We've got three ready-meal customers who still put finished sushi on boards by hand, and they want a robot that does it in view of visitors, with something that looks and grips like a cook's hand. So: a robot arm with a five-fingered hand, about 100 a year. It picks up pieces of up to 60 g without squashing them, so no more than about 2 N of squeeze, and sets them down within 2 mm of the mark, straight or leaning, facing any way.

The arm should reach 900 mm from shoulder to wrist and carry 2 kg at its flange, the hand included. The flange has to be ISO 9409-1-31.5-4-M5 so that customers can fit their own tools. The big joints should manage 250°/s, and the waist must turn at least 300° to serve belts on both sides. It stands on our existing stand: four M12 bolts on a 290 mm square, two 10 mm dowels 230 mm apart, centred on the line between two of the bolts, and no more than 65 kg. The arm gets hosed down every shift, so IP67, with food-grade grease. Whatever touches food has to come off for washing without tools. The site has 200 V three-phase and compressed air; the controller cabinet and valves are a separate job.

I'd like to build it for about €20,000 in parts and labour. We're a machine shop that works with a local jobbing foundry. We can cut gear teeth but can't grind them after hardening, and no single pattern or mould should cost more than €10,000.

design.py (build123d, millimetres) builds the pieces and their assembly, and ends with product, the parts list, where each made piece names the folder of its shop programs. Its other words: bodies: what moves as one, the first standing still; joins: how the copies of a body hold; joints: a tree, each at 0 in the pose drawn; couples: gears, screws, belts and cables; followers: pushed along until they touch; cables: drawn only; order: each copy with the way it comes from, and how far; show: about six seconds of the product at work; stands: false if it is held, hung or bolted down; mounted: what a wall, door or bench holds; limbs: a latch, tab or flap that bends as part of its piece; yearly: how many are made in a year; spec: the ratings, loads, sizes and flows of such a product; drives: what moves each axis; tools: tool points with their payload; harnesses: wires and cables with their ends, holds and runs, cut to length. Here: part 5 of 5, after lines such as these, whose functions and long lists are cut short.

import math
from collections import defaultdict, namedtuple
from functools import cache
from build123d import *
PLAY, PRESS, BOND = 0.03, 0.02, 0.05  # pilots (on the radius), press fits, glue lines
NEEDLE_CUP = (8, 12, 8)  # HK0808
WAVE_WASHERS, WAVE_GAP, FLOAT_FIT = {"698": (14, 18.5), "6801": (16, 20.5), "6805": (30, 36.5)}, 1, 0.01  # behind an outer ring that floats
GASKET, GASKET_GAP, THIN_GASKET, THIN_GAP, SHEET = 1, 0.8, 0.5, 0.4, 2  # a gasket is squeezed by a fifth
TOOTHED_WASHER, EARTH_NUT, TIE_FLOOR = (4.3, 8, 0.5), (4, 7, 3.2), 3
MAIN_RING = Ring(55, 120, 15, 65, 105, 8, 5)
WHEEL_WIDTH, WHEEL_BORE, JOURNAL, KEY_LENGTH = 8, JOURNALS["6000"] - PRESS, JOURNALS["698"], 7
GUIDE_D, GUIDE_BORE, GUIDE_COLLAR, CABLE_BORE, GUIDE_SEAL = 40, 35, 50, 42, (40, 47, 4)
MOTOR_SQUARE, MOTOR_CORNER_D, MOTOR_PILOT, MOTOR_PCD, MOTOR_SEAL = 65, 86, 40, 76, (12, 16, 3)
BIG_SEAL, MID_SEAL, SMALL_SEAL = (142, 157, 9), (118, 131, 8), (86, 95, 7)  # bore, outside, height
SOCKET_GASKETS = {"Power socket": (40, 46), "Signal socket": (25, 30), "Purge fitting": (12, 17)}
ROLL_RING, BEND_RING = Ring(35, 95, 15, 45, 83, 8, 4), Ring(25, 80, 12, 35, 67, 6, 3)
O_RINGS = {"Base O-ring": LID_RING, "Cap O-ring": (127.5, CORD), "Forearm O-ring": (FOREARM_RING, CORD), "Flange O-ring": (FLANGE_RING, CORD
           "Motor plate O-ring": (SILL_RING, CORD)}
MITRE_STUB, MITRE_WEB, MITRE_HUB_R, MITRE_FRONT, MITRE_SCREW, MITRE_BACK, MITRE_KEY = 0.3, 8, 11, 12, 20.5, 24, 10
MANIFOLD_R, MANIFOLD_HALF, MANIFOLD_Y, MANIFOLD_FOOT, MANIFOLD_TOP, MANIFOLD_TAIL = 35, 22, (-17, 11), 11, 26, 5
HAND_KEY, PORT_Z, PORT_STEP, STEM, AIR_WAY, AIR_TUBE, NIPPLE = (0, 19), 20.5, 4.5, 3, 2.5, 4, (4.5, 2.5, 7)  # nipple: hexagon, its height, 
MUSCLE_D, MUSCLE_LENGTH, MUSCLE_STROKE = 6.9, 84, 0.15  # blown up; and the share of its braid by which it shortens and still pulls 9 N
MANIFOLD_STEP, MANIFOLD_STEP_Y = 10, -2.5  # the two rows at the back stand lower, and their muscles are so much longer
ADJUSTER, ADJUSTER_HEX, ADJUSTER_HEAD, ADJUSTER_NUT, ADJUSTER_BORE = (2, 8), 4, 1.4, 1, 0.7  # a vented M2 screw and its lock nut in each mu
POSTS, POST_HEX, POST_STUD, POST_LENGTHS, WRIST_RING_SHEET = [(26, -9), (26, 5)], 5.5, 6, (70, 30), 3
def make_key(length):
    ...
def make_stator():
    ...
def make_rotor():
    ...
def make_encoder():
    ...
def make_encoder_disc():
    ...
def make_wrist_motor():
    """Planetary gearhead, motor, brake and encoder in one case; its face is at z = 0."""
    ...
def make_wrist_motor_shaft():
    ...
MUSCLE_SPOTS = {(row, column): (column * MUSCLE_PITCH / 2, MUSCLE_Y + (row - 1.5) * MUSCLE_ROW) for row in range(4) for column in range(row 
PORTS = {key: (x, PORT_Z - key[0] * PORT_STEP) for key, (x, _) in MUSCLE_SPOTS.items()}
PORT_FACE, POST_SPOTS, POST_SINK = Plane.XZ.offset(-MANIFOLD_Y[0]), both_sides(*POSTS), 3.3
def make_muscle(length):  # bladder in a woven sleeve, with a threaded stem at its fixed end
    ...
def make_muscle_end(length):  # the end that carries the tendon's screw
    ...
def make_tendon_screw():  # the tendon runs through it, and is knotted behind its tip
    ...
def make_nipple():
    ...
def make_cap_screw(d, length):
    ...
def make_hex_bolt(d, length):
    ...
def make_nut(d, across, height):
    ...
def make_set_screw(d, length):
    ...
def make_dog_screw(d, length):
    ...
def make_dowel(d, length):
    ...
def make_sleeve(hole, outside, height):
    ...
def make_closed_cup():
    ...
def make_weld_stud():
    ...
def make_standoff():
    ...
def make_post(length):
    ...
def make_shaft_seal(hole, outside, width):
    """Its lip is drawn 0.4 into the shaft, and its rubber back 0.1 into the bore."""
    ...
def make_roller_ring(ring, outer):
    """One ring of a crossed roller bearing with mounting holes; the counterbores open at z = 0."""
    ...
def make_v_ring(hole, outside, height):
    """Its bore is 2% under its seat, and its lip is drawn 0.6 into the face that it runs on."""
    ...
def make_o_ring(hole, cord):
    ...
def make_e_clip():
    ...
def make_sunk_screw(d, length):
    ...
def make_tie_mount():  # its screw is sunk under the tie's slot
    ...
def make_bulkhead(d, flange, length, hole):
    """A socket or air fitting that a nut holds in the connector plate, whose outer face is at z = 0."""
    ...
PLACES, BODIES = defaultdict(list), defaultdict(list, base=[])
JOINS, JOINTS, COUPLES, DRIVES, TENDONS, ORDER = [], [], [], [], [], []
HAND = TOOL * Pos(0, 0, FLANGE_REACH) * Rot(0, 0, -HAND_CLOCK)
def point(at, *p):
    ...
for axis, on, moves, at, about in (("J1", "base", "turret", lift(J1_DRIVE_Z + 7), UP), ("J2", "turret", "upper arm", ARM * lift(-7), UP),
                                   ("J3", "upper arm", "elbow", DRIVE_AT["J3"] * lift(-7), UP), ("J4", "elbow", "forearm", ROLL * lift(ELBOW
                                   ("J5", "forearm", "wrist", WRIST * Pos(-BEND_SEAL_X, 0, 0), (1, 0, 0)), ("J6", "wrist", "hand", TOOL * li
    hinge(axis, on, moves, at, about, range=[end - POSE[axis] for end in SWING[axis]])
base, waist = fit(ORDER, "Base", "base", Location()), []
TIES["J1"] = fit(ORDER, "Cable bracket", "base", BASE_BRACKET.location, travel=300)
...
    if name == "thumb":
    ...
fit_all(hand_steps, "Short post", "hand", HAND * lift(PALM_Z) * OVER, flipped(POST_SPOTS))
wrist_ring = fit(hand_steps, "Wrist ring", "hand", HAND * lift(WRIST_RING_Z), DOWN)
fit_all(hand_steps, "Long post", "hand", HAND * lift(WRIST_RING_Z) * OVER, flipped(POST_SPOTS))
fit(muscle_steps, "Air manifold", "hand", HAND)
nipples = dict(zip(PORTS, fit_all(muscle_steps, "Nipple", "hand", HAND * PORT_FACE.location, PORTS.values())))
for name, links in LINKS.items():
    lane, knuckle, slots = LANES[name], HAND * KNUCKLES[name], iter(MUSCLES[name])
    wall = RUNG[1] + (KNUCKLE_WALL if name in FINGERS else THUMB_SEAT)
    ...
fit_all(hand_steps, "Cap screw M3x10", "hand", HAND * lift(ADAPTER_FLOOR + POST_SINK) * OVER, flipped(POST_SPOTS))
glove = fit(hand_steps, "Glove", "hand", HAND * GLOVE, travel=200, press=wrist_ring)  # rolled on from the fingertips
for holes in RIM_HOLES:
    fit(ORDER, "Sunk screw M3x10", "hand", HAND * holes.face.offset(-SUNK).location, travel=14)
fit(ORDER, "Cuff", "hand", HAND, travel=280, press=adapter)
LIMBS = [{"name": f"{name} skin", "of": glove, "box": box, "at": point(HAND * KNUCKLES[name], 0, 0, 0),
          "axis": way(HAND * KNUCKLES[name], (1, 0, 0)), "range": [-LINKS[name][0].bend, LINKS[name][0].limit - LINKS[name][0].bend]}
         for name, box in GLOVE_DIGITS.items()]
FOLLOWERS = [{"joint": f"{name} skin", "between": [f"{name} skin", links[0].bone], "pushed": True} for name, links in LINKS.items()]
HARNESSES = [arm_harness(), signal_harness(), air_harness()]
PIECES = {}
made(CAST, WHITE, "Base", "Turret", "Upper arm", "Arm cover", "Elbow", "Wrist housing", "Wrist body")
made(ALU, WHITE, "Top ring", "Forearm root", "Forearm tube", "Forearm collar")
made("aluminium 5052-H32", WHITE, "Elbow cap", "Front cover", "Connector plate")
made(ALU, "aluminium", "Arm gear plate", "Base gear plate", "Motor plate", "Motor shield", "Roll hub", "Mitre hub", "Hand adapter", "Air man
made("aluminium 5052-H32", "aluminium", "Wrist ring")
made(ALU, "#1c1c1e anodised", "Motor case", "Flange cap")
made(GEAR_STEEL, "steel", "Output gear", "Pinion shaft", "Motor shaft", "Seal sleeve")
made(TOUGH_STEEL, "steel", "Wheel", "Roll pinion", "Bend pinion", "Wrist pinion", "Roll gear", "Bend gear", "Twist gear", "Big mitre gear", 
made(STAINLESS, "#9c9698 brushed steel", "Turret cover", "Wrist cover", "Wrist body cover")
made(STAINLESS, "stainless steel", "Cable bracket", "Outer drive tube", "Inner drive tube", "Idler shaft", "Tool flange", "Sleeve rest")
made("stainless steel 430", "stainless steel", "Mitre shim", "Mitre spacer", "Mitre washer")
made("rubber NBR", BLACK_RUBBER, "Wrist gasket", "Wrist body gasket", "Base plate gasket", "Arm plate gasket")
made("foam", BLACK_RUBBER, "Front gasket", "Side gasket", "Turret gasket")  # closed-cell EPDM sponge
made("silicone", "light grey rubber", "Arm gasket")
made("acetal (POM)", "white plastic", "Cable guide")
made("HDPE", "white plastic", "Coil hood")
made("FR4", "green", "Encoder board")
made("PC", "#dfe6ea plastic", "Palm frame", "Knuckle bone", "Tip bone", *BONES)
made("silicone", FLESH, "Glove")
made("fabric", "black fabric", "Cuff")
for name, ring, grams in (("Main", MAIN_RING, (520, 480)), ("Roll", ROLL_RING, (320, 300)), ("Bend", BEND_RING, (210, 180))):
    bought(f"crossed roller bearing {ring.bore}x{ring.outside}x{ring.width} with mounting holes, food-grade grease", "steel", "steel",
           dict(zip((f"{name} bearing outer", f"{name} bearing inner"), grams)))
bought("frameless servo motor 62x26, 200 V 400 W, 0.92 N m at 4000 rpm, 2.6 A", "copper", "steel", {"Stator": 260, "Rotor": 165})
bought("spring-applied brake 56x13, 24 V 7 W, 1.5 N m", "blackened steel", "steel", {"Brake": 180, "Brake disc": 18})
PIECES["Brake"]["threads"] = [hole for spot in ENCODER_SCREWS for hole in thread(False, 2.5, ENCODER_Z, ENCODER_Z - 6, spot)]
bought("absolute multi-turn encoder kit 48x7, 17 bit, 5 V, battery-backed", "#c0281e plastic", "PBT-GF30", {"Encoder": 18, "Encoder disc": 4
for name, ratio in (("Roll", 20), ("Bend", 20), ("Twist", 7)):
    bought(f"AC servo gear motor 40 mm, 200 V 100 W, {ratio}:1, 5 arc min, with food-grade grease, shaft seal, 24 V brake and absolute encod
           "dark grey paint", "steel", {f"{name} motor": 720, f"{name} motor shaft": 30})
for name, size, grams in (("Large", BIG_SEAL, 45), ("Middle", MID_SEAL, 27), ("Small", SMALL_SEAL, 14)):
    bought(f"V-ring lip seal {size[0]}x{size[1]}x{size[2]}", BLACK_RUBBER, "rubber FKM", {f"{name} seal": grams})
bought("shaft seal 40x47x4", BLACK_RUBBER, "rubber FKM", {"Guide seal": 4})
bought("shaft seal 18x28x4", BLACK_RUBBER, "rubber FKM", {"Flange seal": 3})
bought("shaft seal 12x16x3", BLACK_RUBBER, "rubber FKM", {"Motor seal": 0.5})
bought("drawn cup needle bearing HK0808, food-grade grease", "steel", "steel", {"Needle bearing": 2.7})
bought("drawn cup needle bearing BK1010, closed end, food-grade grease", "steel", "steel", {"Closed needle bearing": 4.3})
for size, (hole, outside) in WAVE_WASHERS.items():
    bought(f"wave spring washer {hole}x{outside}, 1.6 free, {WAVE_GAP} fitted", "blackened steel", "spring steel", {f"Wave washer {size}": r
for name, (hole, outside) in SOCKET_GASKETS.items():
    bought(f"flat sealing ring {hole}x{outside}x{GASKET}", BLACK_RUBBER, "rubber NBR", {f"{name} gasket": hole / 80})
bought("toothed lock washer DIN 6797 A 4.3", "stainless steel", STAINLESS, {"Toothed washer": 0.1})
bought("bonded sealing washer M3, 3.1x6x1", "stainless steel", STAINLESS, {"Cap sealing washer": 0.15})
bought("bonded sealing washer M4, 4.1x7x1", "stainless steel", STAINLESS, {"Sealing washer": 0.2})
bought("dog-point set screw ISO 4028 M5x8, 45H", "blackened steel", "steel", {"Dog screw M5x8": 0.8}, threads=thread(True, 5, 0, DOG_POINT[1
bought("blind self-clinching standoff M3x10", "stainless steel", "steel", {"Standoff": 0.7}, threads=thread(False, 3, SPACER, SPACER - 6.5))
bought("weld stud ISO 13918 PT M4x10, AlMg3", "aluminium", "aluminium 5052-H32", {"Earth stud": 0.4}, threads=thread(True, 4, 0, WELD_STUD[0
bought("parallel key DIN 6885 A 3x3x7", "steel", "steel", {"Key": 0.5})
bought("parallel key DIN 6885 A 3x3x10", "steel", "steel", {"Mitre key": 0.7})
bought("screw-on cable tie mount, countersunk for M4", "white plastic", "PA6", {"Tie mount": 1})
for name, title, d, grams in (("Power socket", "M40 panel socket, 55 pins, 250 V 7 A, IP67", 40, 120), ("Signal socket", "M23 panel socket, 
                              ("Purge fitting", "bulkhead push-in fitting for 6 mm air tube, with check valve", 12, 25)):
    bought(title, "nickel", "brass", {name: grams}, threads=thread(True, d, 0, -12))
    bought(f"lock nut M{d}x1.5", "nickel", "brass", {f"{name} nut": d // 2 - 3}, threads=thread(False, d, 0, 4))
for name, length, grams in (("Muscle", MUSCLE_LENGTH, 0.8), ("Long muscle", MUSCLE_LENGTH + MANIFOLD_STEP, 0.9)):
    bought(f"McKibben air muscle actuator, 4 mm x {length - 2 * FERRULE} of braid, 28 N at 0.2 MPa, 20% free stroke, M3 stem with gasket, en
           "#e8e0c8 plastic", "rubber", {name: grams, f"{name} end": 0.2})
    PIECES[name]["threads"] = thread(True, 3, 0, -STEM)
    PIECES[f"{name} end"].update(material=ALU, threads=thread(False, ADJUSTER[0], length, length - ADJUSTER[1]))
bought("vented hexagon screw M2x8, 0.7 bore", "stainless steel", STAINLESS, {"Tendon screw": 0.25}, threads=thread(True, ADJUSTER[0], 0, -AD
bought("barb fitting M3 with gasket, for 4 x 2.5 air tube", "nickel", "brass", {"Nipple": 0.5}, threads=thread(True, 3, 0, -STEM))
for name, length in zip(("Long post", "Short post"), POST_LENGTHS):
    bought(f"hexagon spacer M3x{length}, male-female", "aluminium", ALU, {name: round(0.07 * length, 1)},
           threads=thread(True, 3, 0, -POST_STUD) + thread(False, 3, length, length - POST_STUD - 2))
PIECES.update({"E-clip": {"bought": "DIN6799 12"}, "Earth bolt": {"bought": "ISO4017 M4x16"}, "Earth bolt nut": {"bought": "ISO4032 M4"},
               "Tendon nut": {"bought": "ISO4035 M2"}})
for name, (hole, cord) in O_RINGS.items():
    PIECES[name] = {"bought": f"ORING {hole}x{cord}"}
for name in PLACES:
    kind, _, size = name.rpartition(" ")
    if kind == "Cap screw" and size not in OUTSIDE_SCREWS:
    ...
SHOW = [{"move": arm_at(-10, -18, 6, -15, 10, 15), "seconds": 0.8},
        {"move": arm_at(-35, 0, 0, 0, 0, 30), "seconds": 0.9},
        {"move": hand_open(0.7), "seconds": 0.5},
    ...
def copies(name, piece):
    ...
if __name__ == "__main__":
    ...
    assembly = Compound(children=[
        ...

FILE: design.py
        *copies("Cap O-ring", make_o_ring(*O_RINGS["Cap O-ring"])),  # Cap O-ring
        *copies("Cap sealing washer", make_sleeve(3.1, 6, 1)),  # Cap sealing washer
        *copies("Cap screw M2.5x6", make_cap_screw(2.5, 6)),  # Cap screw M2.5x6
        *copies("Cap screw M2x8", make_cap_screw(2, 8)),  # Cap screw M2x8
        *copies("Cap screw M3x10", make_cap_screw(3, 10)),  # Cap screw M3x10
        *copies("Cap screw M3x12", make_cap_screw(3, 12)),  # Cap screw M3x12
        *copies("Cap screw M3x14", make_cap_screw(3, 14)),  # Cap screw M3x14
        *copies("Cap screw M3x16", make_cap_screw(3, 16)),  # Cap screw M3x16
        *copies("Cap screw M3x30", make_cap_screw(3, 30)),  # Cap screw M3x30
        *copies("Cap screw M3x6", make_cap_screw(3, 6)),  # Cap screw M3x6
        *copies("Cap screw M4x10", make_cap_screw(4, 10)),  # Cap screw M4x10
        *copies("Cap screw M4x16", make_cap_screw(4, 16)),  # Cap screw M4x16
        *copies("Cap screw M4x18", make_cap_screw(4, 18)),  # Cap screw M4x18
        *copies("Cap screw M4x35", make_cap_screw(4, 35)),  # Cap screw M4x35
        *copies("Cap screw M4x40", make_cap_screw(4, 40)),  # Cap screw M4x40
        *copies("Cap screw M4x6", make_cap_screw(4, 6)),  # Cap screw M4x6
        *copies("Cap screw M5x18", make_cap_screw(5, 18)),  # Cap screw M5x18
        *copies("Cap screw M5x40", make_cap_screw(5, 40)),  # Cap screw M5x40
        *copies("Dog screw M5x8", make_dog_screw(5, 8)),  # Dog screw M5x8
        *copies("Dowel 2x12", make_dowel(2, 12)),  # Dowel 2x12
        *copies("Dowel 3x14", make_dowel(3, 14)),  # Dowel 3x14
        *copies("Dowel 3x18", make_dowel(3, 18)),  # Dowel 3x18
        *copies("Dowel 4x12", make_dowel(4, 12)),  # Dowel 4x12
        *copies("Dowel 5x10", make_dowel(5, 10)),  # Dowel 5x10
        *copies("Dowel 5x32", make_dowel(5, 32)),  # Dowel 5x32
        *copies("Dowel 6x20", make_dowel(6, 20)),  # Dowel 6x20
        *copies("E-clip", make_e_clip()),  # E-clip
        *copies("Earth bolt", make_hex_bolt(4, 16)),  # Earth bolt
        *copies("Earth bolt nut", make_nut(*EARTH_NUT)),  # Earth bolt nut
        *copies("Earth stud", make_weld_stud()),  # Earth stud
        *copies("Encoder", make_encoder()),  # Encoder
        *copies("Encoder disc", make_encoder_disc()),  # Encoder disc
        *copies("Flange O-ring", make_o_ring(*O_RINGS["Flange O-ring"])),  # Flange O-ring
        *copies("Flange seal", make_shaft_seal(18, 28, 4)),  # Flange seal
        *copies("Forearm O-ring", make_o_ring(*O_RINGS["Forearm O-ring"])),  # Forearm O-ring
        *copies("Guide seal", make_shaft_seal(*GUIDE_SEAL)),  # Guide seal
        *copies("Hex bolt M10x25", make_hex_bolt(10, 25)),  # Hex bolt M10x25
        *copies("Hex bolt M3x6", make_hex_bolt(3, 6)),  # Hex bolt M3x6
        *copies("Hex bolt M4x10", make_hex_bolt(4, 10)),  # Hex bolt M4x10
        *copies("Hex bolt M4x50", make_hex_bolt(4, 50)),  # Hex bolt M4x50
        *copies("Hex bolt M4x8", make_hex_bolt(4, 8)),  # Hex bolt M4x8
        *copies("Hex bolt M5x14", make_hex_bolt(5, 14)),  # Hex bolt M5x14
        *copies("Hex bolt M5x6", make_hex_bolt(5, 6)),  # Hex bolt M5x6
        *copies("Hex bolt M5x8", make_hex_bolt(5, 8)),  # Hex bolt M5x8
        *copies("Hex bolt M6x8", make_hex_bolt(6, 8)),  # Hex bolt M6x8
        *copies("Hex bolt M8x10", make_hex_bolt(8, 10)),  # Hex bolt M8x10
        *copies("Key", make_key(KEY_LENGTH)),  # Key
        *copies("Mitre key", make_key(MITRE_KEY)),  # Mitre key
        *copies("Large seal", make_v_ring(*BIG_SEAL)),  # Large seal
        *copies("Main bearing inner", make_roller_ring(MAIN_RING, outer=False)),  # Main bearing inner
        *copies("Main bearing outer", make_roller_ring(MAIN_RING, outer=True)),  # Main bearing outer
        *copies("Middle seal", make_v_ring(*MID_SEAL)),  # Middle seal
        *copies("Motor plate O-ring", make_o_ring(*O_RINGS["Motor plate O-ring"])),  # Motor plate O-ring
        *copies("Motor seal", make_shaft_seal(*MOTOR_SEAL)),  # Motor seal
        *copies("Needle bearing", make_sleeve(NEEDLE_CUP[0] + PLAY, *NEEDLE_CUP[1:])),  # Needle bearing
        *copies("Closed needle bearing", make_closed_cup()),  # Closed needle bearing
        *copies("Muscle", make_muscle(MUSCLE_LENGTH)),  # Muscle
        *copies("Muscle end", make_muscle_end(MUSCLE_LENGTH)),  # Muscle end
        *copies("Long muscle", make_muscle(MUSCLE_LENGTH + MANIFOLD_STEP)),  # Long muscle
        *copies("Long muscle end", make_muscle_end(MUSCLE_LENGTH + MANIFOLD_STEP)),  # Long muscle end
        *copies("Tendon screw", make_tendon_screw()),  # Tendon screw
        *copies("Tendon nut", make_nut(ADJUSTER[0], ADJUSTER_HEX, ADJUSTER_NUT)),  # Tendon nut
        *copies("Power socket", make_bulkhead(40, 46, 28, 34)),  # Power socket
        *copies("Power socket nut", make_nut(40, 46, 4)),  # Power socket nut
        *copies("Purge fitting", make_bulkhead(12, 17, 34, 6)),  # Purge fitting
        *copies("Purge fitting nut", make_nut(12, 15, 4)),  # Purge fitting nut
        *copies("Roll bearing inner", make_roller_ring(ROLL_RING, outer=False)),  # Roll bearing inner
        *copies("Roll bearing outer", make_roller_ring(ROLL_RING, outer=True)),  # Roll bearing outer
        *copies("Roll motor", make_wrist_motor()),  # Roll motor
        *copies("Roll motor shaft", make_wrist_motor_shaft()),  # Roll motor shaft
        *copies("Rotor", make_rotor()),  # Rotor
        *copies("Sealing washer", make_sleeve(4.1, 7, 1)),  # Sealing washer
        *copies("Set screw M3x4", make_set_screw(3, 4)),  # Set screw M3x4
        *copies("Set screw M4x4", make_set_screw(4, 4)),  # Set screw M4x4
        *copies("Set screw M6x8", make_set_screw(6, 8)),  # Set screw M6x8
        *copies("Signal socket", make_bulkhead(25, 30, 22, 20)),  # Signal socket
        *copies("Signal socket nut", make_nut(25, 30, 4)),  # Signal socket nut
        *copies("Small seal", make_v_ring(*SMALL_SEAL)),  # Small seal
        *copies("Standoff", make_standoff()),  # Standoff
        *copies("Stator", make_stator()),  # Stator
        *copies("Nipple", make_nipple()),  # Nipple
        *copies("Long post", make_post(POST_LENGTHS[0])),  # Long post
        *copies("Short post", make_post(POST_LENGTHS[1])),  # Short post
        *copies("Sunk screw M3x8", make_sunk_screw(3, 8)),  # Sunk screw M3x8
        *copies("Sunk screw M3x10", make_sunk_screw(3, 10)),  # Sunk screw M3x10
        *copies("Sunk screw M5x12", make_sunk_screw(5, 12)),  # Sunk screw M5x12
        *copies("Sunk screw M4x8", make_sunk_screw(4, 8)),  # Sunk screw M4x8
        *copies("Tie mount", make_tie_mount()),  # Tie mount
        *copies("Toothed washer", make_sleeve(*TOOTHED_WASHER)),  # Toothed washer

        *copies("Wave washer 698", make_sleeve(*WAVE_WASHERS["698"], WAVE_GAP)),  # Wave washer 698
        *copies("Wave washer 6801", make_sleeve(*WAVE_WASHERS["6801"], WAVE_GAP)),  # Wave washer 6801
        *copies("Wave washer 6805", make_sleeve(*WAVE_WASHERS["6805"], WAVE_GAP)),  # Wave washer 6805
        *copies("Power socket gasket", make_sleeve(*SOCKET_GASKETS["Power socket"], GASKET)),  # Power socket gasket
        *copies("Signal socket gasket", make_sleeve(*SOCKET_GASKETS["Signal socket"], GASKET)),  # Signal socket gasket
        *copies("Purge fitting gasket", make_sleeve(*SOCKET_GASKETS["Purge fitting"], GASKET)),  # Purge fitting gasket
        *copies("Twist motor", make_wrist_motor()),  # Twist motor
        *copies("Twist motor shaft", make_wrist_motor_shaft()),  # Twist motor shaft
    ])

product = {
    "name": "Food-picking arm with air-muscle hand",
    "yearly": 100,
    "pieces": PIECES,
    "bodies": BODIES,
    "joins": JOINS,
    "joints": JOINTS,
    "couples": COUPLES,
    "drives": DRIVES,
    "limbs": LIMBS,
    "followers": FOLLOWERS,
    "harnesses": HARNESSES,
    "cables": TENDONS,
    "order": ORDER,
    "tools": [{"on": "Tool flange-1", "at": point(HAND, 0, 0, 60), "payload_kg": 2}],
    "stands": False,
    "mounted": ["Base-1"],
    "show": SHOW,
    "spec": {"grams": 55000 + 340 + 110,  # the arm, the hand, and the adapter between them
             "ip": 67,  # the arm's; the hand and its cuff are only wiped clean
             "volts": 200, "mates": [["Tool flange-1", "PCD 31.5"]],
             "flows": [{"of": "air", "bar": 2, "bore": 0.8, "in": point(HAND * PORT_FACE.location, *PORTS[1, 0], NIPPLE[1]),
                        "out": point(HAND, *MUSCLE_SPOTS[1, 0], MANIFOLD_TOP)}]},
}
